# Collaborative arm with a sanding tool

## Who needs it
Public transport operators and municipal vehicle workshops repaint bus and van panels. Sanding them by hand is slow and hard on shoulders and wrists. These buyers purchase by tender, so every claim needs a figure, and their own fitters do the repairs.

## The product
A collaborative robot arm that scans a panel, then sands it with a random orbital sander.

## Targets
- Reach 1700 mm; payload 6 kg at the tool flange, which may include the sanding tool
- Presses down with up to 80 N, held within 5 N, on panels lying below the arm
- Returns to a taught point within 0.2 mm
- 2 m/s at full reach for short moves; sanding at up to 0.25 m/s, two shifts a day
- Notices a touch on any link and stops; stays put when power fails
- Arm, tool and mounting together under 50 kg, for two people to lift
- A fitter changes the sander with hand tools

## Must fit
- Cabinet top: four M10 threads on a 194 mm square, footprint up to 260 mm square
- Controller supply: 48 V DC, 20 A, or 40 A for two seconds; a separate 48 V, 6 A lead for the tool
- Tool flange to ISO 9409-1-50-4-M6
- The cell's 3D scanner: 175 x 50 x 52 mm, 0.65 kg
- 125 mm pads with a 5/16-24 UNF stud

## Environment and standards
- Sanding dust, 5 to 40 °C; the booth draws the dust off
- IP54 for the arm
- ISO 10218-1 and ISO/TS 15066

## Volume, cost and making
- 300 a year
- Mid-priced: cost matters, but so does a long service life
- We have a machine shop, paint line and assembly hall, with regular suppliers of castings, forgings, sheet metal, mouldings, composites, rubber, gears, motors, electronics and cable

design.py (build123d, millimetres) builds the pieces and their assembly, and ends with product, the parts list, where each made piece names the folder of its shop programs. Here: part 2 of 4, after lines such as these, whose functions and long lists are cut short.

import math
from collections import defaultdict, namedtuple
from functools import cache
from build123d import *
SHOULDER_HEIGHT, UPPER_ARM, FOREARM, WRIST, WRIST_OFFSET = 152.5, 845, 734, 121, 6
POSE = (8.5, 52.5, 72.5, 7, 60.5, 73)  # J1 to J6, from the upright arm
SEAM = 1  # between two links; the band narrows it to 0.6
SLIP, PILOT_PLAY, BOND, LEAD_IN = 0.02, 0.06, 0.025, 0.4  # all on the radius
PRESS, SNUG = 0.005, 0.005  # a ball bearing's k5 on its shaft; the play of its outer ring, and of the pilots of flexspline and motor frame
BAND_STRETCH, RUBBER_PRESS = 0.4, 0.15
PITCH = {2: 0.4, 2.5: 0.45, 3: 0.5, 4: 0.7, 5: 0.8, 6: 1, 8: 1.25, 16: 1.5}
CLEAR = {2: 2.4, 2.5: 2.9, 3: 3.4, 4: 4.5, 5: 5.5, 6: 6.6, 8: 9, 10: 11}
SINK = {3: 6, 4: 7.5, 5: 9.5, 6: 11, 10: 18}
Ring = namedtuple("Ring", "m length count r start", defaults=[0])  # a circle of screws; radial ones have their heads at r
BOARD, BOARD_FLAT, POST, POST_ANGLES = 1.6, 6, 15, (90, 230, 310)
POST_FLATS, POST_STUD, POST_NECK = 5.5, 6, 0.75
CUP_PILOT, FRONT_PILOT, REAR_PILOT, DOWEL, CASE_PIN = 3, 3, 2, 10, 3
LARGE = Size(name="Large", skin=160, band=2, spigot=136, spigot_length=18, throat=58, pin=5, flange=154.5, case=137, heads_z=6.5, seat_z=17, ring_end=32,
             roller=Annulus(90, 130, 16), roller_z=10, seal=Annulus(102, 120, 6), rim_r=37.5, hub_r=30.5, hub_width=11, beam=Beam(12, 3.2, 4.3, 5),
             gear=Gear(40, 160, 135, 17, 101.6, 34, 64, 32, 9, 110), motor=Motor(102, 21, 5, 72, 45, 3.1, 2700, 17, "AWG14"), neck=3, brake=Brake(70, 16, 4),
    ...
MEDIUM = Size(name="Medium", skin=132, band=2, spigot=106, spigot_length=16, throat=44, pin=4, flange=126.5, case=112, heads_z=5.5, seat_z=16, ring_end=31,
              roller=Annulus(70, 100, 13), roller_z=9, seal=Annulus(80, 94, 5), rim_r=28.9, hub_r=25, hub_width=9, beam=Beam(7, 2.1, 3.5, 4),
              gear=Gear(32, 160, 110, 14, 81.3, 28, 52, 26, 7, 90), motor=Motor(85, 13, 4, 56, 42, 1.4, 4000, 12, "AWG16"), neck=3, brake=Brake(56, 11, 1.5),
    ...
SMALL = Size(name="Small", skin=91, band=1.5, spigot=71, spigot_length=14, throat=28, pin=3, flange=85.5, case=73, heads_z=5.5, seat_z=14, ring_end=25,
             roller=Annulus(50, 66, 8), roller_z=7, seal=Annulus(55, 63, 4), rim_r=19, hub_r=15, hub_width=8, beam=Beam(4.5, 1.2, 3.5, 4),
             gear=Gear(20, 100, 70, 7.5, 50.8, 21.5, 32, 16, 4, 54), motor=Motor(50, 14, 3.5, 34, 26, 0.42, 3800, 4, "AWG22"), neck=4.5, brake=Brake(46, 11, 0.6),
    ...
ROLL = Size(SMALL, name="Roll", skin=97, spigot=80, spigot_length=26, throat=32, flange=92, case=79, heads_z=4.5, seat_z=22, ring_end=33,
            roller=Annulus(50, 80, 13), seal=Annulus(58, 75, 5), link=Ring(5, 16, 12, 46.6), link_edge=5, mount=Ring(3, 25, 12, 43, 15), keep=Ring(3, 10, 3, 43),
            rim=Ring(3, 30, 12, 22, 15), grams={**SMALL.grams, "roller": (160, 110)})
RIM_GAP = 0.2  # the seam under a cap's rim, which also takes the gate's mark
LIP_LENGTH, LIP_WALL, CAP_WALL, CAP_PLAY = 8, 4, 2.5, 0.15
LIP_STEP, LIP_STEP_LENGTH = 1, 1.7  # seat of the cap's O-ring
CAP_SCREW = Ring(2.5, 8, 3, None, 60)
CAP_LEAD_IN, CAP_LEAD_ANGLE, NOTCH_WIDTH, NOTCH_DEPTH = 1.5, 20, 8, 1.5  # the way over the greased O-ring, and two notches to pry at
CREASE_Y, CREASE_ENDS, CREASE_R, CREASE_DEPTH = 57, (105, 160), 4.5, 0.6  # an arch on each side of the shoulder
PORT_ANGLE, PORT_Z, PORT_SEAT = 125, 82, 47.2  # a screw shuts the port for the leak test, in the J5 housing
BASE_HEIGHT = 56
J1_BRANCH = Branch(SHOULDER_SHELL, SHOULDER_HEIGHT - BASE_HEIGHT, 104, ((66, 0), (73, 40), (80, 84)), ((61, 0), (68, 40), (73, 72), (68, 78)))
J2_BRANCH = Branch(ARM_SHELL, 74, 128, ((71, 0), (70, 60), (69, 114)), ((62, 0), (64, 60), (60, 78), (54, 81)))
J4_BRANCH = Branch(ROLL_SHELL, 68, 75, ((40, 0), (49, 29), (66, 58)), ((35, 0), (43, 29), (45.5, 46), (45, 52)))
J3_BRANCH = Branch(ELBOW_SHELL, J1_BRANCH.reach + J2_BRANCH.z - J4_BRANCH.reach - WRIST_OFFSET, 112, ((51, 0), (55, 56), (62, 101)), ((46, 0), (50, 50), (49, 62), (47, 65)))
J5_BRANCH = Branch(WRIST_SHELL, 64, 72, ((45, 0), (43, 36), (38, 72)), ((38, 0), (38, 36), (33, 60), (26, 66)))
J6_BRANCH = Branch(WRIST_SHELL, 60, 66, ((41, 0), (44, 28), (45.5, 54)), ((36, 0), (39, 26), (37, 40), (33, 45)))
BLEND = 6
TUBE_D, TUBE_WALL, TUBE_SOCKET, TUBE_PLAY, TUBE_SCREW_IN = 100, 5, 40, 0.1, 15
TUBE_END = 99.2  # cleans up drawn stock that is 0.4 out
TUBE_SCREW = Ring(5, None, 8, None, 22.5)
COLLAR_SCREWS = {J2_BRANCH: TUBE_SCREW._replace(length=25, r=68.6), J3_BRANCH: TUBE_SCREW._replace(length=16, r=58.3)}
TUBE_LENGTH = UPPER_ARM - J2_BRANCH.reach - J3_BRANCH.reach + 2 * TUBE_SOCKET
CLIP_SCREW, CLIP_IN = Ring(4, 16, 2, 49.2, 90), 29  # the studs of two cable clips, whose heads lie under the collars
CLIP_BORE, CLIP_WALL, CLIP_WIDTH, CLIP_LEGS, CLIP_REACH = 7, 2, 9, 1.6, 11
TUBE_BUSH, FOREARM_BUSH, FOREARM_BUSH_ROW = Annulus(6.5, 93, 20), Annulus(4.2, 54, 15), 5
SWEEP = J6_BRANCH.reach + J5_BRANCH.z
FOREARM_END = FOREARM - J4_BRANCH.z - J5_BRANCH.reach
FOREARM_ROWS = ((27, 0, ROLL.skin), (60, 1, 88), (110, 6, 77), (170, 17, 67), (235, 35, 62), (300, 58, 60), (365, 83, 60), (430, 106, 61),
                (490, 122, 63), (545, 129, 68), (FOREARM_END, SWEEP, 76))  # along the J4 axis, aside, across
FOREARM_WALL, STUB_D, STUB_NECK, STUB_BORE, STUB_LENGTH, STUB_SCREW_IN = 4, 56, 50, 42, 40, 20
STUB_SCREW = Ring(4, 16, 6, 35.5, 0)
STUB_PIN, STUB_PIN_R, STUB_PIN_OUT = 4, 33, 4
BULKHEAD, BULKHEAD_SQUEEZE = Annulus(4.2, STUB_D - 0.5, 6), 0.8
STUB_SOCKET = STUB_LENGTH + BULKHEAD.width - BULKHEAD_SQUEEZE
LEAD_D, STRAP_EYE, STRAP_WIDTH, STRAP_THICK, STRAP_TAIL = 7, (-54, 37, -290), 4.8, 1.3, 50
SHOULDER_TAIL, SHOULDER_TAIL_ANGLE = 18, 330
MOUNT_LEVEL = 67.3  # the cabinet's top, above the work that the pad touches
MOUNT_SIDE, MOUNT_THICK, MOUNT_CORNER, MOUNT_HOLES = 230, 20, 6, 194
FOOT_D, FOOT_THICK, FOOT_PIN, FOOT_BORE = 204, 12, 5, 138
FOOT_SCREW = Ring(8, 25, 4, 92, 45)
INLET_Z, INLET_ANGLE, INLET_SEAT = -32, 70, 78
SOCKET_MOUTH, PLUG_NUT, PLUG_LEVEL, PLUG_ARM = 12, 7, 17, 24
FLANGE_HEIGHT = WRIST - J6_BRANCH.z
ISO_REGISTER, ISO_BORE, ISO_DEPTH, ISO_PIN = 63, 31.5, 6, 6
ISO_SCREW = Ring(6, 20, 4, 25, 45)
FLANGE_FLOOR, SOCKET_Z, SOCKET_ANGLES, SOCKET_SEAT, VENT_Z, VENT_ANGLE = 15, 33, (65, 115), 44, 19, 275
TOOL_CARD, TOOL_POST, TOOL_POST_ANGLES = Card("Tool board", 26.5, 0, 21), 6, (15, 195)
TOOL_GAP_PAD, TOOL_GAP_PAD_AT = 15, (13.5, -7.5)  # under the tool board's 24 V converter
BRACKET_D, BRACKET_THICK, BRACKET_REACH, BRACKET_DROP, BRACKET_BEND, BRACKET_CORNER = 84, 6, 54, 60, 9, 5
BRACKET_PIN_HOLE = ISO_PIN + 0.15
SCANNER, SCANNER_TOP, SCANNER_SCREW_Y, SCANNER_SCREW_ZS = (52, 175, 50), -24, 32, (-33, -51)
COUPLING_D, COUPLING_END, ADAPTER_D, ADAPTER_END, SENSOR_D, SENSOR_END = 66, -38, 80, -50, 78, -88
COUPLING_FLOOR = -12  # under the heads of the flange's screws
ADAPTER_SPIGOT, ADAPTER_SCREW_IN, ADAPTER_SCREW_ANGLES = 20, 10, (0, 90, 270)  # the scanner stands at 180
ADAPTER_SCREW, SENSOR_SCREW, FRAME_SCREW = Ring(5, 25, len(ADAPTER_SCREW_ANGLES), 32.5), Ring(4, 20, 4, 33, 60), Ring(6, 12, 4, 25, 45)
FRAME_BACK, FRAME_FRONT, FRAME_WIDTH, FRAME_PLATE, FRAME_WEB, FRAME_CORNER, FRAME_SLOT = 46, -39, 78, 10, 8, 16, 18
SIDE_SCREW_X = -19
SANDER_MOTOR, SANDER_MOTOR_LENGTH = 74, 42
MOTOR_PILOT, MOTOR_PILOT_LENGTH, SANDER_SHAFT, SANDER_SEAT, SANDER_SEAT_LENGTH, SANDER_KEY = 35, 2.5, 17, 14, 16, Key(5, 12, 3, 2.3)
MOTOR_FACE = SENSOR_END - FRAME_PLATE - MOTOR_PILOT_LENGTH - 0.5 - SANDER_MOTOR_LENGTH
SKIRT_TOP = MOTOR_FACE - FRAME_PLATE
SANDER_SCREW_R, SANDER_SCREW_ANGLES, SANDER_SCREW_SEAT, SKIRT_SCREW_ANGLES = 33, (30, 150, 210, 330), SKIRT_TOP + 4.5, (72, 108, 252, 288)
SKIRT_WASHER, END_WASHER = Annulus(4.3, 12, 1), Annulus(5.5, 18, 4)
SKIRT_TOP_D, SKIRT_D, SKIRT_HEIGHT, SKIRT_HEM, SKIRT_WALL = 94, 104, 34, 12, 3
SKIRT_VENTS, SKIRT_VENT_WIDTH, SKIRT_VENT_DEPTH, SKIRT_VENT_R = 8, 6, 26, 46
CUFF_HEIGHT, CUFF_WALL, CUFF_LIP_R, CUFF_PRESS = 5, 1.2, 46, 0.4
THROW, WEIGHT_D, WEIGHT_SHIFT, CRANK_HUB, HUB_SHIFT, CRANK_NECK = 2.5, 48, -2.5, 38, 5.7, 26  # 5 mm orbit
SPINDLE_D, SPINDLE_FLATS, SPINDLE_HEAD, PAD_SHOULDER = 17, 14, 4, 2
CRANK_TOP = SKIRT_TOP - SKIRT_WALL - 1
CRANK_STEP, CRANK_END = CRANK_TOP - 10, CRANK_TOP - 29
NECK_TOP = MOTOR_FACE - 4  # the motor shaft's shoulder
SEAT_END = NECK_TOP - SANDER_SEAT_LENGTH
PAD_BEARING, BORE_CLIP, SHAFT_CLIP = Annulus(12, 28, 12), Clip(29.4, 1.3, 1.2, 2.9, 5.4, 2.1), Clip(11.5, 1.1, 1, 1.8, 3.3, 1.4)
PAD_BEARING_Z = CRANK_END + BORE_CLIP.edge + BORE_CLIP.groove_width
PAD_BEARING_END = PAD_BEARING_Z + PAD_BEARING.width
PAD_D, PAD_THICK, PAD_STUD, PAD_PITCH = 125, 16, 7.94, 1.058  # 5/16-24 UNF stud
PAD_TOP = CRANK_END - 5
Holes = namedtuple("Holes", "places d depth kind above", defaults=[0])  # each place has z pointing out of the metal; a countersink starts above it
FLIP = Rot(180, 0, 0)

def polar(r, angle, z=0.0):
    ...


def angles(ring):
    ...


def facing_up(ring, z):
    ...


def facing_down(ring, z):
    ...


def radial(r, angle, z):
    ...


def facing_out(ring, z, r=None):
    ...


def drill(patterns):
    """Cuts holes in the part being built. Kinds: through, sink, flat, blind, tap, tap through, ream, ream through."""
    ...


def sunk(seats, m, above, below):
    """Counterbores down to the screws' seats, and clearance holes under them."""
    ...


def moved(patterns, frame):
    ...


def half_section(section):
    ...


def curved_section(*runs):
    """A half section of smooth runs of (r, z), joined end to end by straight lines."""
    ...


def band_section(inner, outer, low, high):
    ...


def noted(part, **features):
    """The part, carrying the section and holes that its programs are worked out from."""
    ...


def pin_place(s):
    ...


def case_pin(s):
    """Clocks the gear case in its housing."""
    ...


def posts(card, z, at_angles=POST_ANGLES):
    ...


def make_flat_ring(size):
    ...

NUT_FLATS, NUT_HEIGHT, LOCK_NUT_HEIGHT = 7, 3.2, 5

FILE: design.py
@cache
def make_circlip(clip, side):
    """side: 1 on a shaft, -1 in a bore. The ring's taper is left out"""
    seat, eye = clip.groove / 2, 0.7 * clip.wide
    lugs = seat + side * (eye + 0.1)
    spread = math.degrees(math.asin((clip.gap / 2 + eye - 0.2) / lugs))
    with BuildPart() as ring:
        with BuildSketch():
            Circle(max(seat, seat + side * clip.wide))
            Circle(min(seat, seat + side * clip.wide), mode=Mode.SUBTRACT)
            with Locations(polar(lugs, spread), polar(lugs, -spread)):
                Circle(eye)
                Circle(eye / 2, mode=Mode.SUBTRACT)
            Rectangle(clip.groove, clip.gap, align=(Align.MIN, Align.CENTER), mode=Mode.SUBTRACT)
        extrude(amount=clip.thick)
    return ring.part


@cache
def make_snap_ring(clip):
    with BuildPart() as ring:
        with BuildSketch():
            Circle(clip.groove / 2 + clip.wide)
            Circle(clip.groove / 2, mode=Mode.SUBTRACT)
            Rectangle(clip.groove, clip.gap, align=(Align.MIN, Align.CENTER), mode=Mode.SUBTRACT)
        extrude(amount=clip.thick)
    return ring.part


@cache
def make_nut(height=NUT_HEIGHT):
    """M4; a taller one has a nylon insert."""
    corner = 0.58 * NUT_FLATS
    with BuildPart() as nut:
        revolve(half_section([(2, 0), (corner, 0, 0.5), (corner, NUT_HEIGHT, 0.5), (2, NUT_HEIGHT)]), Axis.Z)
        with BuildSketch():
            RegularPolygon(NUT_FLATS / 2, 6, major_radius=False)
        extrude(amount=NUT_HEIGHT, mode=Mode.INTERSECT)
        if height > NUT_HEIGHT:
            revolve(half_section([(2, NUT_HEIGHT), (3.3, NUT_HEIGHT), (3.3, height, 0.5), (2, height)]), Axis.Z)
    return nut.part


@cache
def make_cable_clip():
    """Its screw's hole lies on the z axis, and the cable runs along x. Band and rubber lining are drawn as one"""
    r = CLIP_BORE / 2 + CLIP_WALL
    with BuildPart() as clip:
        with BuildSketch(Plane.YZ):
            with Locations((CLIP_REACH, 0)):
                Rectangle(CLIP_REACH + CLIP_WIDTH / 2, CLIP_LEGS, align=(Align.MAX, Align.MIN))
            with Locations((CLIP_REACH, r)):
                Circle(r)
                Circle(CLIP_BORE / 2, mode=Mode.SUBTRACT)
        extrude(amount=CLIP_WIDTH / 2, both=True)
        drill([Holes([Pos(0, 0, CLIP_LEGS)], CLEAR[4], CLIP_LEGS, "through")])
    return clip.part


def post_thread(length):
    return Holes([Pos(0, 0, length)], 3, min(6, length - 1.5), "flat")


@cache
def make_post(length):
    """M3 male-female standoff, with an undercut behind its stud."""
    with BuildPart() as post:
        revolve(half_section([(0, 0), (0.59 * POST_FLATS, 0, 0.08 * POST_FLATS), (0.59 * POST_FLATS, length, 0.08 * POST_FLATS), (0, length)]), Axis.Z)
        with BuildSketch():
            RegularPolygon(POST_FLATS / 2, 6, major_radius=False, rotation=30)
        extrude(amount=length, mode=Mode.INTERSECT)
        neck = 1.5 - 0.65 * PITCH[3]
        revolve(half_section([(0, -POST_STUD), (1.5, -POST_STUD, 0.3), (1.5, -POST_NECK), (neck, -POST_NECK), (neck, 0), (0, 0)]), Axis.Z)
        drill([post_thread(length)])
    return post.part


# ---------------------------------------------------------------- housings, caps and links
def on_branch(b, x=0):
    """A frame on a housing's branch, with z pointing out of it."""
    return Location(Plane((x, 0, b.z), x_dir=(0, 0, 1), z_dir=(1, 0, 0)))


def corners(*points):
    return [[point] for point in points]


def mouth_holes(s):
    """Where a link takes an output flange, in that joint's frame: sunk radial screws and the locating pin."""
    return [Holes(facing_out(s.link, s.link_z), CLEAR[s.link.m], s.link.r - s.spigot / 2 + 0.5, "sink", 0.5), Holes([pin_place(s)], s.pin + 0.1, 4, "blind")]


def band_width(s):
    return -2 * (s.link_z + SEAM)


def mouth_cuts(s):
    """The socket for the output flange, and the rebate for the band."""
    return [[(0, -s.spigot_length), (s.spigot / 2, -s.spigot_length), (s.spigot / 2, -SEAM - LEAD_IN), (s.spigot / 2 + LEAD_IN, -SEAM), (0, -SEAM)],
            band_section(s.skin / 2 - s.band, s.skin / 2 + 1, -SEAM - band_width(s), 0)]


def cap_screws(shell):
    """Seats on the cap's skirt, square to its slope."""
    outline = Edge.make_spline([Vector(*p) for p in shell.cap])
    share = LIP_LENGTH / 2 / outline.length
    seat, slope = outline.position_at(share), outline.tangent_at(share).get_angle(Vector(0, 1))
    return [at * Rot(0, -slope, 0) for at in facing_out(CAP_SCREW, seat.Y, seat.X)]


@cache
def creases(shell):
    """The two arched grooves that run up the barrel, over the cap and down toward the branch."""
    outline = [edge.position_at(k / 12) + edge.tangent_at(k / 12).rotate(Axis.Z, -90) * (CREASE_R - CREASE_DEPTH)
               for edge in (Edge.make_spline([Vector(*p) for p in run]) for run in (shell.barrel, shell.cap)) for k in range(12)]
    crown = min(outline, key=lambda p: abs(p.X - CREASE_Y - CREASE_R / 2))
    back, front = ([(side * math.sqrt(p.X ** 2 - crown.X ** 2), crown.X, p.Y) for p in outline if end <= p.Y < crown.Y] for side, end in zip((-1, 1), CREASE_ENDS))
    with BuildPart(mode=Mode.PRIVATE) as grooves:
        with BuildLine() as arch:
            Spline(*back, (0, crown.X, crown.Y), *front[::-1])
        with BuildSketch(Plane(arch.line @ 0, x_dir=(0, 1, 0), z_dir=arch.line % 0)):
            Circle(CREASE_R)
        sweep()
        mirror(about=Plane.XZ)
    return grooves.part


def housing_skin(b, nose, front=(), rear=()):
    """Barrel and branch as one blended solid. nose ends the branch, front and rear the barrel: corners (r, along)."""
    barrel = b.shell.barrel
    with BuildPart() as branch:
        revolve(curved_section([(0, 0)], b.outline, *corners(*nose, (0, nose[-1][1]))), Axis.Z)
    with BuildPart() as trunk:
        revolve(curved_section(*corners((0, (front or barrel)[0][1]), *front), barrel, *corners(*rear, (0, rear[-1][1]))), Axis.Z)
    with BuildPart() as skin:
        add(trunk.part, rotation=(0, 0, 180))
        with Locations(on_branch(b)):
            add(branch.part)
        fillet([edge for edge in skin.edges(Select.NEW) if edge.geom_type == GeomType.BSPLINE], BLEND)
        if b.shell.creased:
            add(creases(b.shell), mode=Mode.SUBTRACT)
    return skin.part


def housing_room(b, throat, end, stock=0, past=0):
    """The cored inside: a thick ring is left at the front for the drive's screws, and one at the rear for the cap."""
    shell, s = b.shell, b.shell.size
    top, bore, neck = shell.barrel[-1][1], s.case / 2 - stock, shell.lip - LIP_WALL
    (r0, _), *waist, (r1, z1) = shell.barrel
    slope = (waist[-1][0] - r1) / (z1 - waist[-1][1])
    wall = [(r0 - shell.wall, s.ring_end + 5), *[(r - shell.wall, z) for r, z in waist], (r1 - shell.wall + 10 * slope, top - 8)]
    with BuildPart() as branch:
        revolve(half_section([(0, 0), *b.room, (throat, b.room[-1][1]), (throat, end), (0, end)]), Axis.Z)
    with BuildPart() as trunk:
        revolve(curved_section(*corners((0, -past), (bore, -past), *[(bore, s.ring_end - 0.5)] * (stock > 0), (s.case / 2, s.ring_end)), wall,
                               *corners((neck, top - 3), (neck, top + LIP_LENGTH + past), (0, top + LIP_LENGTH + past))), Axis.Z)
    with BuildPart() as room:
        with Locations(on_branch(b)):
            add(branch.part)
        Cylinder(r0 + 10 if b.z - throat > s.ring_end - 2 else r0 - 0.5, 2 * (s.ring_end + 1), mode=Mode.SUBTRACT)
        add(trunk.part, rotation=(0, 0, 180))
    return room.part


def housing(b, nose, throat, cuts, holes):
    """A cast tee: the drive goes in at the front of the barrel, the cap closes its rear, and the branch leads to the next link."""
    shell, s = b.shell, b.shell.size
    top, recess = shell.barrel[-1][1], s.flange / 2 + 0.25
    holes = [*holes, Holes(facing_down(s.mount, s.seat_z), s.mount.m, s.heads_z + s.mount.length + 1.5 - s.seat_z, "tap"),
             Holes([case_pin(s) * FLIP], CASE_PIN, DOWEL / 2 + 0.5, "ream"),
             Holes([at * Pos(0, 0, -2) for at in cap_screws(shell)], CAP_SCREW.m, LIP_WALL + 2.5, "tap through")]
    with BuildPart() as tee:
        root, end = shell.lip - LIP_STEP, top + LIP_LENGTH
        add(housing_skin(b, nose, rear=[(shell.lip, top), (shell.lip, end - LIP_STEP_LENGTH), (root, end - LIP_STEP_LENGTH), (root, end - LEAD_IN), (root - LEAD_IN, end)]))
        add(housing_room(b, throat, nose[-1][1] + 1, past=1), mode=Mode.SUBTRACT)
        revolve(half_section([(0, 0), (recess + LEAD_IN, 0), (recess, LEAD_IN), (recess, s.seat_z), (s.case / 2 + LEAD_IN, s.seat_z),
                              (s.case / 2 - LEAD_IN, s.seat_z + 2 * LEAD_IN), (0, s.seat_z + 2 * LEAD_IN)]), Axis.Z, mode=Mode.SUBTRACT)
        for cut in cuts:
            revolve(on_branch(b, b.reach) * half_section(cut), Axis((0, 0, b.z), (1, 0, 0)), mode=Mode.SUBTRACT)
        drill(holes)
    return noted(tee.part, holes=holes, nose=nose, throat=throat)


def mouth_housing(b, s):
    return housing(b, [(s.skin / 2, b.reach - SEAM)], s.throat, mouth_cuts(s), moved(mouth_holes(s), on_branch(b, b.reach)))


def tube_screws(b):
    return [on_branch(b, b.reach) * at for at in facing_out(COLLAR_SCREWS[b], TUBE_SCREW_IN - TUBE_SOCKET)]


def collar_housing(b):
    r = TUBE_END / 2 + TUBE_PLAY
    socket = [(0, -TUBE_SOCKET), (r, -TUBE_SOCKET), (r, -LEAD_IN), (r + LEAD_IN, 0), (0, 0)]
    return housing(b, [(TUBE_D / 2 + 5, b.reach)], TUBE_D / 2 - TUBE_WALL - 2, [socket],
                   [Holes(tube_screws(b), CLEAR[TUBE_SCREW.m], COLLAR_SCREWS[b].r - r + 0.5, "sink", 3)])


@cache
def make_j1_housing():
    return mouth_housing(J1_BRANCH, LARGE)


@cache
def make_j2_housing():
    return collar_housing(J2_BRANCH)


@cache
def make_j3_housing():
    return collar_housing(J3_BRANCH)


@cache
def make_j4_housing():
    return mouth_housing(J4_BRANCH, MEDIUM)


PORT = radial(PORT_SEAT, PORT_ANGLE, PORT_Z)


@cache
def make_j5_housing():
    """Its stub is bonded into the forearm and screwed, as the upper tube is into its collars. The bond seals the seam, and bears 3.5 MPa at J5's peak torque."""
    b, r = J5_BRANCH, STUB_D / 2 - BOND
    end = b.reach + STUB_LENGTH
    screws = Holes(facing_out(STUB_SCREW, STUB_SCREW_IN, r), STUB_SCREW.m, r - STUB_BORE / 2 + 0.5, "tap through")
    pin = Holes([Pos(STUB_PIN_R, 0, 0)], STUB_PIN + 0.1, STUB_PIN_OUT + 0.5, "blind")
    port = [Holes([PORT * Pos(0, 0, 1)], SINK[4] + 0.5, 1, "flat"), Holes([PORT], 4, b.shell.wall + 0.5, "tap through")]
    return housing(b, [(r, b.reach), (r, end - LEAD_IN), (r - LEAD_IN, end)], STUB_BORE / 2, [], [*moved([screws, pin], on_branch(b, b.reach)), *port])


@cache
def make_j6_housing():
    return mouth_housing(J6_BRANCH, SMALL)


def cap_skin(shell):
    with BuildPart() as skin:
        revolve(curved_section([(0, shell.cap[0][1])], shell.cap, [(0, shell.cap[-1][1])]), Axis.Z)
        if shell.creased:
            add(creases(shell), mode=Mode.SUBTRACT)
    return skin.part


def cap_room(shell):
    """One wall inside the skin, with a drafted seat for the housing's lip, a ledge that shuts its O-ring in, and the notches in the rim."""
    outline, low, top = Edge.make_spline([Vector(*p) for p in shell.cap]), shell.cap[0][1], shell.cap[-1][1] - CAP_WALL
    inner = [outline.position_at(k / 10) + outline.tangent_at(k / 10).rotate(Axis.Z, 90) * CAP_WALL for k in range(1, 10)]
    inner = [(p.X, p.Y) for p in inner if low + LIP_LENGTH + 1.5 < p.Y < top - 0.3 and p.X < shell.lip - LIP_STEP - 0.3]
    seat, ledge = shell.lip + CAP_PLAY, low - RIM_GAP + LIP_LENGTH + 0.3
    mouth = seat + 0.12 + CAP_LEAD_IN * math.tan(math.radians(CAP_LEAD_ANGLE))
    with BuildPart() as room:
        revolve(curved_section(*corners((0, low), (mouth, low), (seat + 0.12, low + CAP_LEAD_IN), (seat, ledge), (shell.lip - LIP_STEP, ledge)), inner,
                               *corners((shell.cap[-1][0], top), (0, top))), Axis.Z)
        with BuildSketch(Plane.XZ), Locations((0, low)):
            Trapezoid(NOTCH_WIDTH, NOTCH_DEPTH, 85, align=(Align.CENTER, Align.MIN))
        extrude(amount=shell.cap[0][0] + 1, both=True)
    return room.part


@cache
def make_cap(shell, keypad=False):
    holes = [Holes([at * Pos(0, 0, 0.2) for at in cap_screws(shell)], CLEAR[CAP_SCREW.m], 5, "through")]
    if keypad:
        holes.append(Holes([Pos(0, 0, shell.cap[-1][1])], 10, CAP_WALL, "through"))
    with BuildPart() as cap:
        add(cap_skin(shell))
        add(cap_room(shell), mode=Mode.SUBTRACT)
        drill(holes)
    return noted(cap.part, holes=holes)


@cache
def make_keypad():
    """Five hand-guiding buttons on the last cap."""
    with BuildPart() as pad:
        revolve(half_section([(0, -4), (4.5, -4), (4.5, 0), (29, 0), (29, 2, 0.8), (0, 2)]), Axis.Z)
        with BuildSketch(Plane.XY.offset(2)):
            Circle(6)
            with PolarLocations(19, 4):
                Circle(5.5)
        extrude(amount=0.8)
    return pad.part


@cache
def make_band(s):
    """Rubber, drawn at its free size; it is stretched into the rebate over a link's radial screws, and lies captive between the two links."""
    section = band_section(s.skin / 2 - s.band - BAND_STRETCH, s.skin / 2 - BAND_STRETCH, -SEAM - band_width(s), -SEAM + 0.4)
    with BuildPart() as band:
        revolve(half_section(section), Axis.Z)
    return noted(band.part, section=section)


def clip_screws():
    return [radial(CLIP_SCREW.r, a, z) for a, z in zip(angles(CLIP_SCREW), (CLIP_IN, TUBE_LENGTH - CLIP_IN))]


@cache
def make_upper_tube():
    ends, r, bore, seat = (TUBE_SCREW_IN, TUBE_LENGTH - TUBE_SCREW_IN), TUBE_END / 2, TUBE_D / 2 - TUBE_WALL, TUBE_SOCKET + 0.3
    holes = [Holes([at for z in ends for at in facing_out(TUBE_SCREW, z, r)], TUBE_SCREW.m, TUBE_WALL + 0.5, "tap through"),
             Holes(clip_screws(), CLEAR[CLIP_SCREW.m], TUBE_WALL, "sink", 0.5)]
    with BuildPart() as tube:
        revolve(half_section([(bore, 0), (r, 0, LEAD_IN), (r, seat), (TUBE_D / 2, seat), (TUBE_D / 2, TUBE_LENGTH - seat), (r, TUBE_LENGTH - seat),
                              (r, TUBE_LENGTH, LEAD_IN), (bore, TUBE_LENGTH)]), Axis.Z)
        drill(holes)
    return noted(tube.part, holes=holes, seat=seat)


def swept(rows):
    with BuildPart() as body:
        for along, aside, across in rows:
            with BuildSketch(Plane.XY.offset(-along)), Locations((-aside, 0)):
                Circle(across / 2)
        loft()
    return body.part


def forearm_room(past=1):
    """The core: one wall inside the skin, necked behind the socket at each end."""
    first, last = ROLL.spigot_length + 8, FOREARM_END - STUB_SOCKET - 4
    rows = [(first, 0, 2 * ROLL.throat + 21), *[(along, aside, across - 2 * FOREARM_WALL - 0.5) for along, aside, across in FOREARM_ROWS[1:-2]], (last, SWEEP, STUB_NECK + 8)]
    with BuildPart() as room:
        add(swept(rows))
        revolve(half_section(band_section(0, ROLL.throat, -first - 1, past)), Axis.Z)
        with Locations((-SWEEP, 0, 1 - last)):
            Cylinder(STUB_NECK / 2, FOREARM_END + past + 1 - last, align=(Align.CENTER, Align.CENTER, Align.MAX))
    return room.part


def stub_screws():
    return [Pos(-SWEEP, 0, 0) * at for at in facing_out(STUB_SCREW, STUB_SCREW_IN - FOREARM_END)]


STUB_PIN_AT = Pos(-SWEEP - STUB_PIN_R, 0, -FOREARM_END)


@cache
def make_forearm():
    """A swan neck that holds the wrist from one side, so that the wrist's centre stays on the J4 axis."""
    holes = [*mouth_holes(ROLL), Holes(stub_screws(), CLEAR[STUB_SCREW.m], STUB_SCREW.r - STUB_D / 2 + 0.5, "sink", 2),
             Holes([STUB_PIN_AT * FLIP], STUB_PIN, DOWEL - STUB_PIN_OUT, "ream")]
    socket = [(0, 0), (STUB_D / 2 + LEAD_IN, 0), (STUB_D / 2, LEAD_IN), (STUB_D / 2, STUB_SOCKET), (0, STUB_SOCKET)]
    with BuildPart() as arm:
        add(swept(FOREARM_ROWS))
        revolve(half_section(band_section(0, ROLL.skin / 2, -FOREARM_ROWS[0][0], -SEAM)), Axis.Z)
        add(forearm_room(), mode=Mode.SUBTRACT)
        for cut in mouth_cuts(ROLL):
            revolve(half_section(cut), Axis.Z, mode=Mode.SUBTRACT)
        revolve(Pos(-SWEEP, 0, -FOREARM_END) * half_section(socket), Axis((-SWEEP, 0, 0), (0, 0, 1)), mode=Mode.SUBTRACT)
        drill(holes)
    return noted(arm.part, holes=holes)


def make_tube_bush():
    """Closed-cell foam that keeps the link off the tube's wall. A knife slit lets it go round the link, and is left out"""
    return make_flat_ring(TUBE_BUSH)


def make_forearm_bush():
    """The same in the forearm's waist; it is pushed along the link from the wrist's end."""
    return make_flat_ring(FOREARM_BUSH)


def make_bulkhead():
    """Slit rubber that grips the link. The J5 housing's stub clamps it on the floor of the forearm's socket."""
    return make_flat_ring(BULKHEAD)


@cache
def make_strap():
    """Cable tie round the forearm, with an eye for the cell's lead and its tail left on."""
    x, y, z = STRAP_EYE
    with BuildPart() as strap:
        add(swept([(along, aside, across + 2 * STRAP_THICK) for along, aside, across in FOREARM_ROWS]))
        with Locations((x, 0, z)):
            Box(4 * y, 4 * y, STRAP_WIDTH, mode=Mode.INTERSECT)
        with Locations(STRAP_EYE):
            Cylinder(LEAD_D + STRAP_THICK - 0.5, STRAP_WIDTH)
            Cylinder(LEAD_D - 0.5, STRAP_WIDTH, mode=Mode.SUBTRACT)
        with Locations((x, 3 - y, z)):
            Box(7, 6, STRAP_WIDTH + 2)
            Box(STRAP_THICK, STRAP_TAIL, STRAP_WIDTH, align=(Align.CENTER, Align.MAX, Align.CENTER))
        add(swept(FOREARM_ROWS), mode=Mode.SUBTRACT)
    return strap.part


@cache
def make_round_strap(d, tail=0):
    """Cable tie round a housing; its eye lies toward +y, and what is left of its tail stands up from its head."""
    with BuildPart() as strap:
        with BuildSketch():
            Circle(d / 2 + STRAP_THICK)
            with Locations((0, d / 2 + LEAD_D)):
                Circle(LEAD_D + STRAP_THICK - 0.5)
                Circle(LEAD_D - 0.5, mode=Mode.SUBTRACT)
            if tail:
                with PolarLocations(d / 2, 1, SHOULDER_TAIL_ANGLE):
                    Rectangle(5, 7, align=(Align.MIN, Align.CENTER))
                    Rectangle(tail, STRAP_THICK, align=(Align.MIN, Align.CENTER))
            Circle(d / 2, mode=Mode.SUBTRACT)
        extrude(amount=STRAP_WIDTH / 2, both=True)
    return strap.part


def mouth_section(s):
    """The top of a turned link, from its skin over the rebate and the socket to its throat."""
    rebate, low = s.skin / 2 - s.band, -SEAM - band_width(s)
    return [(s.skin / 2, low), (rebate, low), (rebate, -SEAM, LEAD_IN), (s.spigot / 2, -SEAM, 0.6), (s.spigot / 2, -s.spigot_length), (s.throat, -s.spigot_length, LEAD_IN)]


def foot_pins(z):
    return [Pos(side * FOOT_SCREW.r, 0, z) for side in (-1, 1)]


@cache
def make_base():
    s, foot, ledge = LARGE, FOOT_THICK - BASE_HEIGHT, -LARGE.spigot_length - 5.8
    section = [(FOOT_BORE / 2, -BASE_HEIGHT, 1), (FOOT_D / 2, -BASE_HEIGHT, 0.5), (FOOT_D / 2, foot, 2), (s.skin / 2, foot, 1), *mouth_section(s),
               (s.throat, ledge), (FOOT_BORE / 2, ledge)]
    holes = [*mouth_holes(s), Holes(facing_down(FOOT_SCREW, -BASE_HEIGHT), CLEAR[FOOT_SCREW.m], FOOT_THICK, "through"),
             Holes([at * FLIP for at in foot_pins(-BASE_HEIGHT)], FOOT_PIN + 0.1, 7, "blind"),
             Holes([radial(s.skin / 2, INLET_ANGLE, INLET_Z)], 21, s.skin / 2 - INLET_SEAT, "flat"),
             Holes([radial(INLET_SEAT, INLET_ANGLE, INLET_Z)], 16, INLET_SEAT - FOOT_BORE / 2 + 1, "tap through")]
    with BuildPart() as base:
        revolve(half_section(section), Axis.Z)
        drill(holes)
    return noted(base.part, section=section, holes=holes)


@cache
def make_mounting_plate():
    anchors = [at * Pos(0, 0, MOUNT_THICK - 11) for at in GridLocations(MOUNT_HOLES, MOUNT_HOLES, 2, 2).local_locations]  # M10 into the cabinet
    holes = [*sunk(anchors, 10, 11, MOUNT_THICK - 11), Holes(facing_up(FOOT_SCREW, MOUNT_THICK), FOOT_SCREW.m, MOUNT_THICK, "tap through"),
             Holes(foot_pins(MOUNT_THICK), FOOT_PIN, 10, "ream")]
    with BuildPart() as plate:
        with BuildSketch():
            RectangleRounded(MOUNT_SIDE, MOUNT_SIDE, MOUNT_CORNER)
        extrude(amount=MOUNT_THICK)
        drill(holes)
    return noted(plate.part, holes=holes)


@cache
def make_panel_socket(barrel):
    """Sealed circular socket with an M16 x 1.5 shank."""
    with BuildPart() as socket:
        revolve(half_section([(0, -9), (8, -9, 0.6), (8, 0), (10, 0), (10, 4, 0.5), (barrel / 2, 4), (barrel / 2, SOCKET_MOUTH, 0.5), (0, SOCKET_MOUTH)]), Axis.Z)
    return socket.part


@cache
def make_angled_plug(barrel):
    """The cable leaves along +x. The nut that holds it on its socket turns by itself, but is drawn as one with it"""
    d = barrel + 3
    with BuildPart() as plug:
        revolve(half_section([(0, 0), (barrel / 2, 0), (barrel / 2, -PLUG_NUT), (d / 2, -PLUG_NUT, 0.5), (d / 2, 5), (d / 2 - 1, 5), (d / 2 - 1, 26, 2), (0, 26)]), Axis.Z)
        with BuildSketch(Plane.YZ), Locations((0, PLUG_LEVEL)):
            Circle(d / 2 - 2.5)
        extrude(amount=PLUG_ARM)
    return plug.part


# ---------------------------------------------------------------- tool flange and tool
ISO_PIN_AT = Pos(0, ISO_SCREW.r)


@cache
def make_tool_flange():
    """ISO 9409-1-50-4-M6, hollow for the tool board."""
    s = SMALL
    section = [(0, ISO_DEPTH), (ISO_BORE / 2, ISO_DEPTH), (ISO_BORE / 2, 0, LEAD_IN), (ISO_REGISTER / 2 - 0.01, 0, LEAD_IN), (ISO_REGISTER / 2 - 0.01, ISO_DEPTH),
               (s.skin / 2, ISO_DEPTH, 2), *[(r, z + FLANGE_HEIGHT, *rest) for r, z, *rest in mouth_section(s)], (s.throat, FLANGE_FLOOR), (0, FLANGE_FLOOR)]
    holes = [*moved(mouth_holes(s), Pos(0, 0, FLANGE_HEIGHT)), Holes(facing_down(ISO_SCREW, 0), ISO_SCREW.m, 9.5, "tap"), Holes([ISO_PIN_AT * FLIP], ISO_PIN, 6, "ream"),
             Holes(posts(TOOL_CARD, FLANGE_FLOOR, TOOL_POST_ANGLES), 3, 7, "tap"),
             Holes([radial(s.skin / 2, a, SOCKET_Z) for a in SOCKET_ANGLES], 21, s.skin / 2 - SOCKET_SEAT, "flat"),
             Holes([radial(SOCKET_SEAT, a, SOCKET_Z) for a in SOCKET_ANGLES], 16, SOCKET_SEAT - s.throat + 1.5, "tap through"),
             Holes([radial(s.skin / 2, VENT_ANGLE, VENT_Z)], 10, s.skin / 2 - SOCKET_SEAT, "flat"),
             Holes([radial(SOCKET_SEAT, VENT_ANGLE, VENT_Z)], 5, SOCKET_SEAT - s.throat + 0.5, "tap through")]
    with BuildPart() as flange:
        revolve(half_section(section), Axis.Z)
        drill(holes)
    return noted(flange.part, section=section, holes=holes)


@cache
def make_vent():
    with BuildPart() as vent:
        revolve(half_section([(0, -6), (2.5, -6, 0.4), (2.5, 0), (4.5, 0), (4.5, 2.5, 0.6), (0, 2.5)]), Axis.Z)
    return vent.part


@cache
def make_tool_board():
    with BuildPart() as board:
        with BuildSketch():
            Circle(TOOL_CARD.r)
            with Locations(*posts(TOOL_CARD, 0, TOOL_POST_ANGLES)):
                Circle(1.6, mode=Mode.SUBTRACT)
        extrude(amount=BOARD)
    return board.part

@cache
def make_tool_gap_pad():
    """Leads the 24 V converter's heat into the flange's floor. It is drawn as the board presses it."""
    with BuildPart() as pad:
        with BuildSketch(), Locations(TOOL_GAP_PAD_AT):
            Rectangle(TOOL_GAP_PAD, TOOL_GAP_PAD)
        extrude(amount=TOOL_POST)
    return pad.part


def scanner_screws(x):
    return [Pos(x, side * SCANNER_SCREW_Y, z) * Rot(0, 90, 0) for side in (-1, 1) for z in SCANNER_SCREW_ZS]


@cache
def make_scanner_bracket():
    """As wide as its disc all along, so that the scanner's first mode lies well above the sander's 100 Hz."""
    t, x = BRACKET_THICK, -BRACKET_REACH
    with BuildPart() as bracket:
        with BuildSketch(Plane.XZ) as side:
            Polygon((0, 0), (x, 0), (x, -BRACKET_DROP), (x + t, -BRACKET_DROP), (x + t, -t), (0, -t), align=None)
            fillet(side.vertices().sort_by_distance((x, 0, 0))[0], BRACKET_BEND + t)
            fillet(side.vertices().sort_by_distance((x + t, -t, 0))[0], BRACKET_BEND)
        extrude(amount=BRACKET_D / 2, both=True)
        fillet(bracket.edges().filter_by(Axis.X).group_by(Axis.Z)[0], BRACKET_CORNER)
        with BuildSketch():
            Circle(BRACKET_D / 2)
            split(bisect_by=Plane.YZ)
        extrude(amount=-t)
        drill([Holes([Pos()], ISO_BORE + 0.5, t, "through"), Holes(facing_up(ISO_SCREW, 0), CLEAR[ISO_SCREW.m], t, "through"),
               Holes([ISO_PIN_AT], BRACKET_PIN_HOLE, t, "through"), Holes(scanner_screws(x + t), CLEAR[4], t, "through")])
    return bracket.part


SCANNER_AT = (-BRACKET_REACH - SCANNER[0] / 2, 0, SCANNER_TOP - SCANNER[2] / 2)


@cache
def make_scanner():
    """Stereo camera with a pattern projector; its three windows look along the tool."""
    with BuildPart() as box:
        with Locations(SCANNER_AT):
            Box(*SCANNER)
        fillet(box.edges(), 2)
        drill([Holes(scanner_screws(-BRACKET_REACH), 4, 8, "flat"), Holes([Pos(SCANNER_AT[0], y, SCANNER_TOP - SCANNER[2]) * FLIP for y in (-55, 0, 55)], 28, 1.5, "flat")])
    return box.part


def adapter_screws(r=ADAPTER_SCREW.r):
    return [radial(r, a, COUPLING_END + ADAPTER_SCREW_IN) for a in ADAPTER_SCREW_ANGLES]


@cache
def make_coupling():
    """Stays on the robot with the scanner, on the ISO 9409 pilot. The whole sander comes out of its bore with three radial screws."""
    top, r, pilot_r = -BRACKET_THICK, COUPLING_D / 2, ISO_BORE / 2 - SLIP
    section = [(10, 4), (pilot_r, 4, 0.6), (pilot_r, top), (r, top, 1), (r, COUPLING_END, 3), (ISO_BORE / 2, COUPLING_END, LEAD_IN), (ISO_BORE / 2, COUPLING_FLOOR), (10, COUPLING_FLOOR)]
    holes = [*sunk(facing_down(ISO_SCREW, COUPLING_FLOOR), ISO_SCREW.m, COUPLING_FLOOR - COUPLING_END, top - COUPLING_FLOOR),
             Holes([Pos(0, 0, top) * ISO_PIN_AT], ISO_PIN + 0.1, 7, "blind"),
             Holes(adapter_screws(), CLEAR[ADAPTER_SCREW.m], ADAPTER_SCREW.r - ISO_BORE / 2 + 0.5, "sink", 0.6)]
    with BuildPart() as coupling:
        revolve(half_section(section), Axis.Z)
        drill(holes)
    return noted(coupling.part, section=section, holes=holes)


@cache
def make_sensor_adapter():
    r, pilot_r, top, bore = ADAPTER_D / 2, ISO_BORE / 2 - SLIP, COUPLING_END + ADAPTER_SPIGOT, 6
    section = [(bore, top), (pilot_r, top, 1), (pilot_r, COUPLING_END), (r, COUPLING_END, 1), (r, ADAPTER_END, 0.5), (10, ADAPTER_END, LEAD_IN),
               (10, ADAPTER_END + 4), (bore, ADAPTER_END + 4)]
    holes = [Holes(adapter_screws(pilot_r), ADAPTER_SCREW.m, pilot_r - bore + 0.6, "tap through"),
             Holes(facing_down(SENSOR_SCREW, ADAPTER_END), SENSOR_SCREW.m, COUPLING_END - ADAPTER_END, "tap through")]
    with BuildPart() as adapter:
        revolve(half_section(section), Axis.Z)
        drill(holes)
    return noted(adapter.part, section=section, holes=holes)


SENSOR_THREADS = Holes(facing_down(FRAME_SCREW, SENSOR_END), FRAME_SCREW.m, 10.5, "flat")


@cache
def make_force_sensor():
    with BuildPart() as sensor:
        revolve(half_section([(0, ADAPTER_END + 3), (10 - SLIP, ADAPTER_END + 3, 0.5), (10 - SLIP, ADAPTER_END), (SENSOR_D / 2, ADAPTER_END, 1),
                              (SENSOR_D / 2, SENSOR_END, 1), (0, SENSOR_END)]), Axis.Z)
        drill([*sunk(facing_down(SENSOR_SCREW, ADAPTER_END - 12), SENSOR_SCREW.m, ADAPTER_END - 12 - SENSOR_END, 12), SENSOR_THREADS,
               Holes([radial(SENSOR_D / 2, 250, SENSOR_END + 17)], 5, 1, "flat"), Holes([radial(SENSOR_D / 2, 210, SENSOR_END + 10)], 9, 3, "flat")])  # lamp and service port
    return sensor.part


def sander_screws(z, at_angles=SANDER_SCREW_ANGLES):
    return [Pos(polar(SANDER_SCREW_R, a, z)) * FLIP for a in at_angles]


SIDE_SCREW = Pos(SIDE_SCREW_X, 0, 0) * radial(FRAME_WIDTH / 2, 270, SKIRT_TOP + FRAME_PLATE / 2)  # takes a bonding strap against static


@cache
def make_sander_frame():
    """A channel round the motor; the lower leg is slotted for its shaft and bored for its pilot. Motor and skirt each have screws of their own."""
    seat = SENSOR_END - 3.5
    channel = [(FRAME_FRONT, SENSOR_END), (FRAME_FRONT, SENSOR_END - FRAME_PLATE), (FRAME_BACK - FRAME_WEB, SENSOR_END - FRAME_PLATE), (FRAME_BACK - FRAME_WEB, MOTOR_FACE),
               (FRAME_FRONT, MOTOR_FACE), (FRAME_FRONT, SKIRT_TOP), (FRAME_BACK, SKIRT_TOP), (FRAME_BACK, SENSOR_END)]
    holes = [*sunk(facing_down(FRAME_SCREW, seat), FRAME_SCREW.m, seat - SKIRT_TOP, SENSOR_END - seat),
             *sunk(sander_screws(SANDER_SCREW_SEAT), 4, SANDER_SCREW_SEAT - SKIRT_TOP, MOTOR_FACE - SANDER_SCREW_SEAT),
             Holes(sander_screws(SKIRT_TOP, SKIRT_SCREW_ANGLES), 4, FRAME_PLATE, "tap through"), Holes([SIDE_SCREW], 4, 7.5, "tap")]
    with BuildPart() as frame:
        extrude(half_section(channel), FRAME_WIDTH / 2, both=True)
        fillet(frame.edges().filter_by(Axis.Z).group_by(Axis.X)[0], FRAME_CORNER)
        with BuildSketch(Plane.XY.offset(SKIRT_TOP)):
            Circle(MOTOR_PILOT / 2)
            Rectangle(-FRAME_FRONT, FRAME_SLOT, align=(Align.MAX, Align.CENTER))
        extrude(amount=FRAME_PLATE, mode=Mode.SUBTRACT)
        drill(holes)
    return noted(frame.part, section=channel, holes=holes)


SANDER_THREADS = Holes(sander_screws(MOTOR_FACE), 4, 12, "flat")
POWER_SOCKET = Pos(-6, 0, 0) * radial(SANDER_MOTOR / 2 + PLUG_NUT + 1, 90, MOTOR_FACE + 30) * Rot(0, 0, 180)  # its mouth; the plug's lead leaves toward the flange
SHAFT_THREAD = Holes([Pos(0, 0, SEAT_END + 0.5) * FLIP], 5, 13, "flat")
SANDER_KEY_SEAT = radial(SANDER_SEAT / 2 - SANDER_KEY.in_shaft, 0, (NECK_TOP + SEAT_END) / 2)


@cache
def make_sander_motor():
    with BuildPart() as case:
        with BuildSketch(Plane.XY.offset(MOTOR_FACE)):
            RectangleRounded(SANDER_MOTOR, SANDER_MOTOR, 22)
        extrude(amount=SANDER_MOTOR_LENGTH)
        chamfer(case.edges().filter_by(Plane.XY), 1.5)
        face = MOTOR_FACE - MOTOR_PILOT_LENGTH
        revolve(half_section([(0, face), (MOTOR_PILOT / 2 - SLIP, face, LEAD_IN), (MOTOR_PILOT / 2 - SLIP, MOTOR_FACE), (0, MOTOR_FACE)]), Axis.Z)
        with Locations(POWER_SOCKET):
            Cylinder(6, PLUG_NUT + 2, align=(Align.CENTER, Align.CENTER, Align.MAX))
        drill([SANDER_THREADS, Holes([Pos(0, 0, face) * FLIP], SANDER_SHAFT + 0.1, MOTOR_PILOT_LENGTH + 36.1, "flat")])
    return case.part


@cache
def make_sander_shaft():
    """Shoulder, keyway and tapped end. Friction and edge sanding bend it with 9 N m, which is 45 MPa at the seat;
    the end screw's 6 kN keeps the eccentric on the shoulder up to 22 N m."""
    seat, end = SANDER_SEAT / 2 - SNUG, SEAT_END + 0.5
    with BuildPart() as shaft:
        revolve(half_section([(0, end), (seat, end, LEAD_IN), (seat, NECK_TOP), (SANDER_SHAFT / 2, NECK_TOP), (SANDER_SHAFT / 2, MOTOR_FACE + 36), (0, MOTOR_FACE + 36)]), Axis.Z)
        with BuildSketch(SANDER_KEY_SEAT):
            SlotOverall(SANDER_KEY.length, SANDER_KEY.width)
        extrude(amount=SANDER_KEY.width, mode=Mode.SUBTRACT)
        drill([SHAFT_THREAD])
    return shaft.part


@cache
def make_end_washer():
    with BuildPart() as washer:
        add(make_flat_ring(END_WASHER))
        drill([Holes([FLIP], END_WASHER.bore, END_WASHER.width, "sink")])
    return washer.part


@cache
def make_skirt():
    """Guards the eccentric, and carries only the friction ring. Its screws, at 0.8 N m on wide washers, press the nylon with 10 MPa."""
    top, low, t, bore = SKIRT_TOP, SKIRT_TOP - SKIRT_HEIGHT, SKIRT_WALL, CRANK_NECK / 2 + 1.5
    section = [(bore, top), (SKIRT_TOP_D / 2, top, 3), (SKIRT_D / 2, low + SKIRT_HEM), (SKIRT_D / 2, low), (SKIRT_D / 2 - t, low), (SKIRT_D / 2 - t, low + SKIRT_HEM),
               (SKIRT_TOP_D / 2 - t + 0.5, top - t, 1.5), (bore + 0.2, top - t)]
    holes = [Holes([at * FLIP for at in sander_screws(top, SKIRT_SCREW_ANGLES)], CLEAR[4], t, "through")]
    with BuildPart() as skirt:
        revolve(half_section(section), Axis.Z)
        with BuildSketch(Plane.XY.offset(top)), PolarLocations(SKIRT_D / 2, SKIRT_VENTS):
            SlotCenterToCenter(SKIRT_D - 2 * SKIRT_VENT_R, SKIRT_VENT_WIDTH)
        extrude(amount=-SKIRT_VENT_DEPTH, mode=Mode.SUBTRACT)
        drill(holes)
    return noted(skirt.part, section=section, holes=holes)


@cache
def make_eccentric():
    """Keyed to the motor's shaft, and drawn against its shoulder by an end screw. The pad's bearing sits off the shaft's axis behind a circlip,
    and body and hub are shifted against each other to balance the pad's force and couple"""
    down, pocket = (Align.CENTER, Align.CENTER, Align.MAX), Pos(THROW, 0, CRANK_END) * FLIP
    depth, relief = PAD_BEARING_END - CRANK_END, SEAT_END - CRANK_END
    holes = [Holes([Pos(0, 0, NECK_TOP)], SANDER_SEAT, SANDER_SEAT_LENGTH, "ream through")]
    with BuildPart() as block:
        with Locations((0, 0, NECK_TOP)):
            Cylinder(CRANK_NECK / 2, NECK_TOP - CRANK_TOP, align=down)
        with Locations((HUB_SHIFT, 0, CRANK_TOP)):
            Cylinder(CRANK_HUB / 2, CRANK_TOP - CRANK_STEP, align=down)
        with Locations((WEIGHT_SHIFT, 0, CRANK_STEP)):
            Cylinder(WEIGHT_D / 2, CRANK_STEP - CRANK_END, align=down)
        drill([Holes([pocket], PAD_BEARING.outer + 2 * SNUG, depth, "flat"), Holes([pocket], PAD_BEARING.outer - 2 * PAD_SHOULDER, relief, "flat"),
               Holes([pocket * Pos(0, 0, -BORE_CLIP.edge)], BORE_CLIP.groove, BORE_CLIP.groove_width, "flat"), *holes])
        with Locations((0, 0, NECK_TOP)):
            Cone(SANDER_SEAT / 2, SANDER_SEAT / 2 + LEAD_IN, LEAD_IN, align=down, mode=Mode.SUBTRACT)
            Box(SANDER_SEAT / 2 + SANDER_KEY.in_hub, SANDER_KEY.width + SLIP, SANDER_SEAT_LENGTH, align=(Align.MIN, Align.CENTER, Align.MAX), mode=Mode.SUBTRACT)
    return noted(block.part, holes=holes, depths=(depth, relief))


@cache
def make_pad_spindle():
    """Pressed into its bearing under a circlip; takes the pad's 5/16-24 UNF stud. A flat spanner slides under the friction ring to hold it"""
    r, top, core = PAD_BEARING.bore / 2 + PRESS, PAD_BEARING_END + SHAFT_CLIP.groove_width + SHAFT_CLIP.edge, 6.9 / 2
    neck, groove = SPINDLE_FLATS / 2 - 0.1, (SHAFT_CLIP.groove / 2, PAD_BEARING_END, SHAFT_CLIP.groove_width)
    section = [(PAD_STUD / 2, PAD_TOP), (SPINDLE_D / 2, PAD_TOP, 0.3), (SPINDLE_D / 2, PAD_TOP + SPINDLE_HEAD, 0.3), (neck, PAD_TOP + SPINDLE_HEAD), (neck, PAD_BEARING_Z),
               (r, PAD_BEARING_Z), (r, top, 0.3), (core, top), (core, PAD_TOP + 13), (PAD_STUD / 2, PAD_TOP + 13)]
    with BuildPart() as spindle:
        revolve(half_section(section), Axis.Z)
        revolve(half_section(band_section(groove[0], neck, PAD_BEARING_END, PAD_BEARING_END + SHAFT_CLIP.groove_width)), Axis.Z, mode=Mode.SUBTRACT)
        with BuildSketch(Plane.XY.offset(PAD_TOP)):
            Rectangle(2 * SPINDLE_D, 2 * SPINDLE_D)
            Rectangle(2 * SPINDLE_D, SPINDLE_FLATS, mode=Mode.SUBTRACT)
        extrude(amount=SPINDLE_HEAD, mode=Mode.SUBTRACT)
    return noted(spindle.part, section=section, holes=[], groove=groove)


@cache
def make_friction_ring():
    """The pad's brake: a rubber cuff on the standing skirt, whose thin lip presses on the pad with about 1.5 N.
    That holds 40 N mm against the bearing's drag of 5, and costs the motor 2.5 N mm"""
    hem, grip, tip = SKIRT_TOP - SKIRT_HEIGHT, SKIRT_D / 2 - BAND_STRETCH, PAD_TOP - CUFF_PRESS
    root = CUFF_LIP_R + hem - 1 - tip
    section = [(grip, hem + CUFF_HEIGHT), (grip, hem), (root - 0.4, hem), (CUFF_LIP_R - 0.7, tip + 0.7), (CUFF_LIP_R, tip), (root, hem - 1),
               (grip + CUFF_WALL, hem - 1), (grip + CUFF_WALL, hem + CUFF_HEIGHT)]
    with BuildPart() as ring:
        revolve(half_section(section), Axis.Z)
    return noted(ring.part, section=section)


@cache
def make_pad():
    z, r = PAD_TOP, PAD_D / 2
    with BuildPart() as pad:
        revolve(half_section([(0, z + 10), (PAD_STUD / 2, z + 10, 0.6), (PAD_STUD / 2, z), (r - 7, z), (r - 2, z - 3), (r, z - 8), (r, z - PAD_THICK + 5), (0, z - PAD_THICK + 5)]), Axis.Z)
        drill([Holes(facing_up(Ring(0, 0, 8, 33), z), 9, PAD_THICK, "through")])
    return pad.part


@cache
def make_abrasive():
    """Foam-backed, self-adhesive disc."""
    with BuildPart() as disc:
        revolve(half_section([(0, PAD_TOP - PAD_THICK), (PAD_D / 2, PAD_TOP - PAD_THICK, 1), (PAD_D / 2, PAD_TOP - PAD_THICK + 5), (0, PAD_TOP - PAD_THICK + 5)]), Axis.Z)
        drill([Holes(facing_up(Ring(0, 0, 8, 33), PAD_TOP), 9, PAD_THICK, "through")])
    return disc.part


# ---------------------------------------------------------------- the joints' frames
MOUNT = Pos(0, 0, MOUNT_LEVEL)
BASE_FRAME = MOUNT * Pos(0, 0, MOUNT_THICK + BASE_HEIGHT)
J1 = BASE_FRAME * Rot(0, 0, 90 + POSE[0])
J2 = J1 * on_branch(J1_BRANCH, J1_BRANCH.reach) * Rot(0, 0, -POSE[1])
J3 = J2 * Pos(UPPER_ARM, 0, J2_BRANCH.z - J3_BRANCH.z) * Rot(0, 0, 180)
J4 = J3 * Rot(0, 0, -POSE[2]) * on_branch(J4_BRANCH, J4_BRANCH.reach).inverse()
FOREARM_FRAME = J4 * Rot(0, 0, POSE[3])
J5 = FOREARM_FRAME * Location(Plane((-J6_BRANCH.reach, 0, J4_BRANCH.z - FOREARM), x_dir=(0, 0, 1), z_dir=(-1, 0, 0)))
J6 = J5 * Rot(0, 0, POSE[4]) * on_branch(J6_BRANCH, J6_BRANCH.reach).inverse()
TOOL = J6 * Pos(0, 0, -FLANGE_HEIGHT) * Rot(0, 0, POSE[5])

BRAKE_FEED, GATE_FEED = "+48V_BRAKE", "+48V_GATE"
ARM_LINK = ("+48V", "GND", "+48V", "GND", "CANH", BRAKE_FEED, "GND", "+48V", "GND", "+48V", "CANL", GATE_FEED)
WRIST_LINK = ("+48V", "GND", "CANH", BRAKE_FEED, "+48V", "GND", "CANL", GATE_FEED)
TOOL_LINK = ("+48V", "GND", "CANH", "CANL")
GRIP_BORE = {ARM_LINK: 5.8, WRIST_LINK: 3.6, TOOL_LINK: 2.4}
Drive = namedtuple("Drive", "name branch frame body output_frame output_body link", defaults=[WRIST_LINK])
DRIVES = [Drive("J1", J1_BRANCH, J1, "shoulder", BASE_FRAME, "base", ARM_LINK),
          Drive("J2", J2_BRANCH, J2, "upper arm", J1 * on_branch(J1_BRANCH, J1_BRANCH.reach), "shoulder", ARM_LINK),
          Drive("J3", J3_BRANCH, J3, "upper arm", J4 * on_branch(J4_BRANCH, J4_BRANCH.reach), "elbow"),
          Drive("J4", J4_BRANCH, J4, "elbow", FOREARM_FRAME, "forearm"),
          Drive("J5", J5_BRANCH, J5, "forearm", J6 * on_branch(J6_BRANCH, J6_BRANCH.reach), "wrist"),
          Drive("J6", J6_BRANCH, J6, "wrist", TOOL * Pos(0, 0, FLANGE_HEIGHT), "tool", TOOL_LINK)]
TIED = ("J2", "J5")  # where a long link's plug lies more than 150 from its clamp
LINKS = ["base", "shoulder", "upper arm", "elbow", "forearm", "wrist", "tool"]

# ---------------------------------------------------------------- parts list, places and order of assembly
CHARCOAL, PALE, BRIGHT = "#4a4b4e paint", "#d6d2c6 paint", "aluminium"
ALLOY, STRONG_ALLOY, CAST_ALLOY, STAINLESS = "aluminium 6061-T6", "aluminium 7075-T6", "aluminium A356", "stainless steel 303"
UP, DOWN, AHEAD, BEHIND = (0, 0, 1), (0, 0, -1), (1, 0, 0), (-1, 0, 0)
SCREW_NAMES = {"ISO4762": "Screw", "ISO7380": "Button screw", "ISO10642": "Countersunk screw"}
pieces, places, bodies = {}, defaultdict(list), {link: [] for link in LINKS}
joins, joints, couples, drives, order, fitted = [], [], [], [], [], {}


def point(frame, *at):
    return [round(v, 4) for v in (frame * Pos(*at)).position]


def way(frame, direction):
    return [round(v, 7) for v in (frame * Pos(direction)).position - frame.position]


def made(name, material, finish, folder=None, **more):
    pieces[name] = dict(folder=(folder or name).lower().replace(" ", "_"), material=material, finish=finish, **more)
    return name


def bought(name, sold_as, material=None, finish=None, grams=None, **more):
    pieces[name] = dict(bought=sold_as, **(dict(material=material, finish=finish, grams=grams) if material else {}), **more)
    return name


def threads(holes, male=False, pitch=None):
    return [{"male": male, "d": holes.d, "pitch": pitch or PITCH[holes.d], "from": point(at, 0, 0, 0), "to": point(at, 0, 0, -holes.depth)} for at in holes.places]


def put(name, at, body):
    places[name].append(at)
    copy = f"{name}-{len(places[name])}"
    bodies.setdefault(body, []).append(copy)
    return copy


def step(copies, frame, direction, travel=200):
    return {"put": [copies] if isinstance(copies, str) else list(copies), "from": way(frame, direction), "travel": travel}


def led_in(copies, frame, *moves):
    """A step of several straight moves, listed from the place outward."""
    return {"put": [copies] if isinstance(copies, str) else list(copies), "path": [way(frame, move) for move in moves]}


def group(name, steps, frame, direction, travel=220):
    return [{"group": name, "steps": [{"put": steps[0]["put"]}, *steps[1:]]}, step("@" + name, frame, direction, travel)]


def screwed(m, length, seats, frame, body, standard="ISO4762"):
    """Puts screws on their seats; those that go in the same way share a step. Each has a compound that locks and seals its thread, which isn't listed"""
    name = bought(f"{SCREW_NAMES[standard]} M{m}x{length}", f"{standard} M{m}x{length}")
    steps = {}
    for seat in seats:
        along = tuple(round(v, 3) for v in way(seat, UP))
        steps.setdefault(along, step([], frame * seat, UP, length + 110))["put"].append(put(name, frame * seat, body))
    return list(steps.values())


def dowel(d, length, at, body, seat):
    pin = put(bought(f"Dowel {d}x{length}", f"ISO2338 {d}x{length}"), at, body)
    joins.append([pin, seat, "press"])
    return pin


def parallel_key(key):
    return bought(f"Key {key.width}x{key.length}", f"parallel key DIN6885 A {key.width} x {key.width} x {key.length}, steel C45", "steel C45", "bright steel",
                  round(0.0074 * key.width ** 2 * key.length, 1))


def post(length):
    return bought(f"Post M3x{length}", f"male-female hexagon standoff M3 x {length} + 6, 5.5 across flats, brass", "brass", "nickel", round(0.2 * length + 0.2, 1),
                  threads=threads(Holes([Pos(0, 0, -POST_NECK)], 3, POST_STUD - POST_NECK, ""), True) + threads(post_thread(length)))


def ball_bearing(name, size, grams, at, housing_body, shaft_body, kind="sealed"):
    sold_as = f"{kind} ball bearing {size.bore} x {size.outer} x {size.width}"
    return [put(bought(f"{name} {ring} ring", sold_as, "bearing steel", "ground steel", mass), at, body)
            for ring, mass, body in zip(("outer", "inner"), grams, (housing_body, shaft_body))]
